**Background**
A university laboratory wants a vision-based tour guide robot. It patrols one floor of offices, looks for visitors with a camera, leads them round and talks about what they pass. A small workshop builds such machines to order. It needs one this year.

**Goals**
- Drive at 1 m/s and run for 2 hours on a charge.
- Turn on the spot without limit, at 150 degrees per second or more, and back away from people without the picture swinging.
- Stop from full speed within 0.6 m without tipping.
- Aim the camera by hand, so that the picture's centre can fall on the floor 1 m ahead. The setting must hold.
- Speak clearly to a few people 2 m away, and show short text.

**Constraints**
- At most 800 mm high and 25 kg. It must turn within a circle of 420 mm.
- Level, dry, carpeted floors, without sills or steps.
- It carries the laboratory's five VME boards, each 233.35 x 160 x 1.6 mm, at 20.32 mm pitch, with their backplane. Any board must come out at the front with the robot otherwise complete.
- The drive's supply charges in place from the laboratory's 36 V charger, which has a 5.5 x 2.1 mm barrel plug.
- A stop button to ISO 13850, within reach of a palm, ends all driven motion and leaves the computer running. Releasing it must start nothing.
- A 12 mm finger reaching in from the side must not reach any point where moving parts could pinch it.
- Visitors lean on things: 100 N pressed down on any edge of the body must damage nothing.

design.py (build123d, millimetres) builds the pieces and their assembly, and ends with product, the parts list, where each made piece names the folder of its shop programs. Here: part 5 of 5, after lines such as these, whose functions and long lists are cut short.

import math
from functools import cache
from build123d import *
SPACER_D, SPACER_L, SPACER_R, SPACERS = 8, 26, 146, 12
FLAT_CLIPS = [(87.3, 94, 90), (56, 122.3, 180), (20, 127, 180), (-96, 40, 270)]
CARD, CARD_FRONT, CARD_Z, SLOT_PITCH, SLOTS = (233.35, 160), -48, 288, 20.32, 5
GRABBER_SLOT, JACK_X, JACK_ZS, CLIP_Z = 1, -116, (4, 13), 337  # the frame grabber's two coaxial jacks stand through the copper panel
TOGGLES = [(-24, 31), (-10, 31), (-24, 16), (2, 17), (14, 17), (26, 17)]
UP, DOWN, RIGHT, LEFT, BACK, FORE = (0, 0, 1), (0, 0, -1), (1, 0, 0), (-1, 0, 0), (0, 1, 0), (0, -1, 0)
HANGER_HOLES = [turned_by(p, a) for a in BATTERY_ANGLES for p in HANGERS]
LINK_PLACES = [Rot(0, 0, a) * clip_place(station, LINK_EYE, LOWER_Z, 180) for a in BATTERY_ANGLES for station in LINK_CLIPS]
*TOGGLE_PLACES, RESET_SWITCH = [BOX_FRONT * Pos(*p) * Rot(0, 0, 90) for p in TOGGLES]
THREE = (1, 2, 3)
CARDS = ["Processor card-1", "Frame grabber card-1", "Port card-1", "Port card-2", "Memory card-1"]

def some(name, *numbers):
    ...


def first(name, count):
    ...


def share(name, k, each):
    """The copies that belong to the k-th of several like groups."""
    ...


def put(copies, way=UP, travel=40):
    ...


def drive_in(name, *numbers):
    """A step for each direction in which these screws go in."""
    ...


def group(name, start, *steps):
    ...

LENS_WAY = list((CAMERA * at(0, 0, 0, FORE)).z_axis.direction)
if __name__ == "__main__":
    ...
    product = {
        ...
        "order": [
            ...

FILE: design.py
            group("disc", "Disc-1", put(["Index magnet-1", "Body hub-1"], DOWN), *drive_in("Disc screw"), put(first("Bay post", 4) + first("Battery stop", 2)),
                  put(["Converter-1", "Converter fuse-1", "Converter lamp-1", "Converter inlet-1"], UP, 90), *drive_in("Bay screw"),
                  put([*first("Battery strip", 2), "Battery strap-1", "Ring socket-1"], UP, 90), *drive_in("Strip screw"), *drive_in("Strap screw")),
            group("gate", "Battery gate-1", put("Gate pad-1", FORE)),
            group("cage", "Cage floor-1", put(first("Front post", 2) + first("Rear post", 2) + ["Backplane rail-1", "Sill-1", "Skirt rail-1"]), *drive_in("Cage screw"),
                  put("Backplane-1", BACK), *drive_in("Backplane screw"), *drive_in("Post screw"), put(first("Cable tie", 2), BACK)),
            *(group(f"card {k}", name, put(share("Card socket", k, 2) + share("Card plug", k, 2) + ["Card jack-1"] * (name == CARDS[GRABBER_SLOT]))) for k, name in enumerate(CARDS, 1)),
            group("mullion", "Mullion-1", put("Card keeper-1", BACK), *drive_in("Keeper screw")),
            group("camera", "Camera block-1", put(["Camera-1", "Camera lens-1"], LENS_WAY), *drive_in("Camera screw")),
            group("switch box", "Switch box-1", put([*first("Toggle switch", len(TOGGLE_PLACES)), "Reset switch-1"], BACK, 20), put(first("Toggle nut", len(TOGGLES)), FORE, 16),
                  put("Grommet-1", BACK, 12), put("Grommet-3", DOWN, 12), put("Key switch-1", FORE), put("Key switch nut-1", BACK, 22)),
            group("switch lid", "Switch lid-1", put("Volume control-1"), put("Volume nut-1", DOWN)),
            group("stop plate", "Stop plate-1", put("Stop button-1"), put("Stop button nut-1", DOWN)),
            group("pedestal left", "Pedestal left-1", put(some("Clinch nut", 1, 2), UP, 10)),
            group("pedestal right", "Pedestal right-1", put(some("Clinch nut", 3, 4), UP, 10), put("Download plug-1", RIGHT), *drive_in("Hood screw")),
            group("display", "Display-1", put("Display pad-1", DOWN)),
            group("head", ["Loudspeaker-1", "Grille-1"], put("Pedestal top-1", DOWN), put("Grommet-2", DOWN, 12), put(["@pedestal left"], DOWN), put(["@pedestal right"], DOWN), *drive_in("Speaker screw"),
                  put("Pedestal tie-1", FORE), *drive_in("Tie screw"), put("Head bracket-1", UP, 60), *drive_in("Bracket screw"), put("@stop plate"), put("Top plate-1"), *drive_in("Top screw"),
                  put("@display"), put(first("Bezel spacer", 4)), put("Bezel-1"), *drive_in("Bezel screw")),
            group("deck", "Deck-1", put(["Left ear-1", "Right ear-1"]), *drive_in("Ear screw"), put("@camera", UP, 70), *drive_in("Pivot screw"), *drive_in("Tilt stop screw"), put("Tilt knob-1", RIGHT),
                  put(first("Board spacer", 4)), put("Front end board-1"), *drive_in("Front end screw"),
                  put("@switch box", UP, 70), put(first("Lid pillar", 2), UP, 60), put(["Speech synthesiser-1", "Synthesiser lid-1"], UP, 70),
                  put(["Video buffer-1", *first("Video socket", 2)], UP, 70), put(["Video transmitter-1", "Aerial socket-1"], UP, 70),
                  put(["Audio amplifier-1", "Camera supply-1", "Modem-1"], UP, 100), *drive_in("Unit screw"), put("@head", UP, 100), *drive_in("Pedestal screw")),
            {"put": ["Lower plate-1"]}, put(first("Link clip", len(LINK_PLACES)), DOWN), *drive_in("Lower clip screw"),
            put("@column", DOWN, 70), *drive_in("Column screw"), put("@slip ring", DOWN), *drive_in("Slip ring screw"),
            *(put(f"@foot {k}", DOWN, 50) for k in THREE), *drive_in("Housing screw"),
            put(["Steering motor-1", "Steering motor shaft-1"], DOWN, 100), put(["Drive motor-1", "Drive motor shaft-1"], DOWN, 110), *drive_in("Motor screw"),
            put(first("Battery hanger", len(HANGER_HOLES)), DOWN, 110), *drive_in("Hanger screw"), put("Base fuse-1", DOWN), *drive_in("Fuse screw"),
            put("Centre key-1", RIGHT, 10), put("Centre pulley-1", UP, 60), put(first("Steering pulley", 3)),
            # The endless belts are laid on from above and drawn tight by their eccentrics; the hubs are clamped with the collars' screw holes toward the rim.
            put(["@idler 1"]), put(["@idler 2"]), put(first("Idler screw", 2), UP, 55), {"put": ["Steering belt-1"], "in_place": "wound"}, *drive_in("Clamp screw"),
            put("Centre gear-1", UP, 50), put(["Steering pinion-1", "Drive motor pulley-1"], UP, 24), *drive_in("Motor set screw"),
            put(first("Shaft spacer", 3)), put(first("Shaft pulley", 3)), *drive_in("Shaft set screw"), {"put": ["Drive belt-1"], "in_place": "wound"},
            put([*first("Rim spacer", SPACERS), "Cable duct-1", "Belt guard-1"]), *drive_in("Guard screw"), put("@upper plate"), *drive_in("Rim screw"),
            put(["Loom clip-1", *first("Flat clip", len(FLAT_CLIPS))]), *drive_in("Upper clip screw"),
            put(first("Battery cushion", 3), DOWN, 110), *(put(f"@battery {k}", DOWN, 110) for k in THREE), *drive_in("Tray screw"),
            put("@disc"), *drive_in("Hub set screw"),
            put("Bay panel-1", LEFT), put("Bay panel-2", RIGHT), *drive_in("Panel screw"), put("Long rail-1", LEFT), put("Side rail-1", RIGHT), *drive_in("Rail screw"),
            put("Front bar-1"), put(first("Side bar", 2)), *drive_in("Frame screw"), put("Rear bar-1", BACK), *drive_in("Rear bar screw"),
            put(["Left pad-1", "Middle pad-1", "Right pad-1"]), put("@cage"), *drive_in("Floor screw"), *drive_in("Skirt screw"),
            put(first("Top rail", 2)), *drive_in("Top rail screw"), put("Front rail-1"), *drive_in("Front rail screw"),
            put(share("Card guide", 1, SLOTS), RIGHT, 10), put(share("Card guide", 2, SLOTS), LEFT, 10), *(put(f"@card {k}", FORE, 190) for k in range(1, SLOTS + 1)),
            put("@mullion", FORE), put(["Copper panel-1", "Shelf-1"], FORE), *drive_in("Mullion screw"), *drive_in("Face screw"), put("Edge clip-1", LEFT, 12), put("Patch board-1", FORE), put("Patch chip-1"),
            put("@deck"), *drive_in("Deck screw"), put("@switch lid"), *drive_in("Lid screw"),
            put("Bay battery-1", BACK, 220), put("@gate", BACK), put(first("Thumb screw", 2), UP, 12), put(["Bay fuse-1", "Post boot-1"], BACK),
            # At the end, and at any later trim with the wheel skirt off: the heading pin holds the body, each wheel is set parallel to the frame's side by a straight edge, and its collar is clamped.
            *drive_in("Heading screw"),
            put("Wheel skirt-1", DOWN, 120), *drive_in("Wheel skirt screw"),
        ],
        "show": [
            {"move": {"wheel 1": 540}, "seconds": 1.5},
            {"move": {"body": 90}, "seconds": 1},
            {"move": {"body": -90}, "seconds": 1.5},
            {"move": {"body": 0}, "seconds": 1},
            {"move": {"wheel 1": 0}, "seconds": 1.5},
        ],
        "spec": {"grams": 23700, "volts": 36, "run_hours": 2},
    }
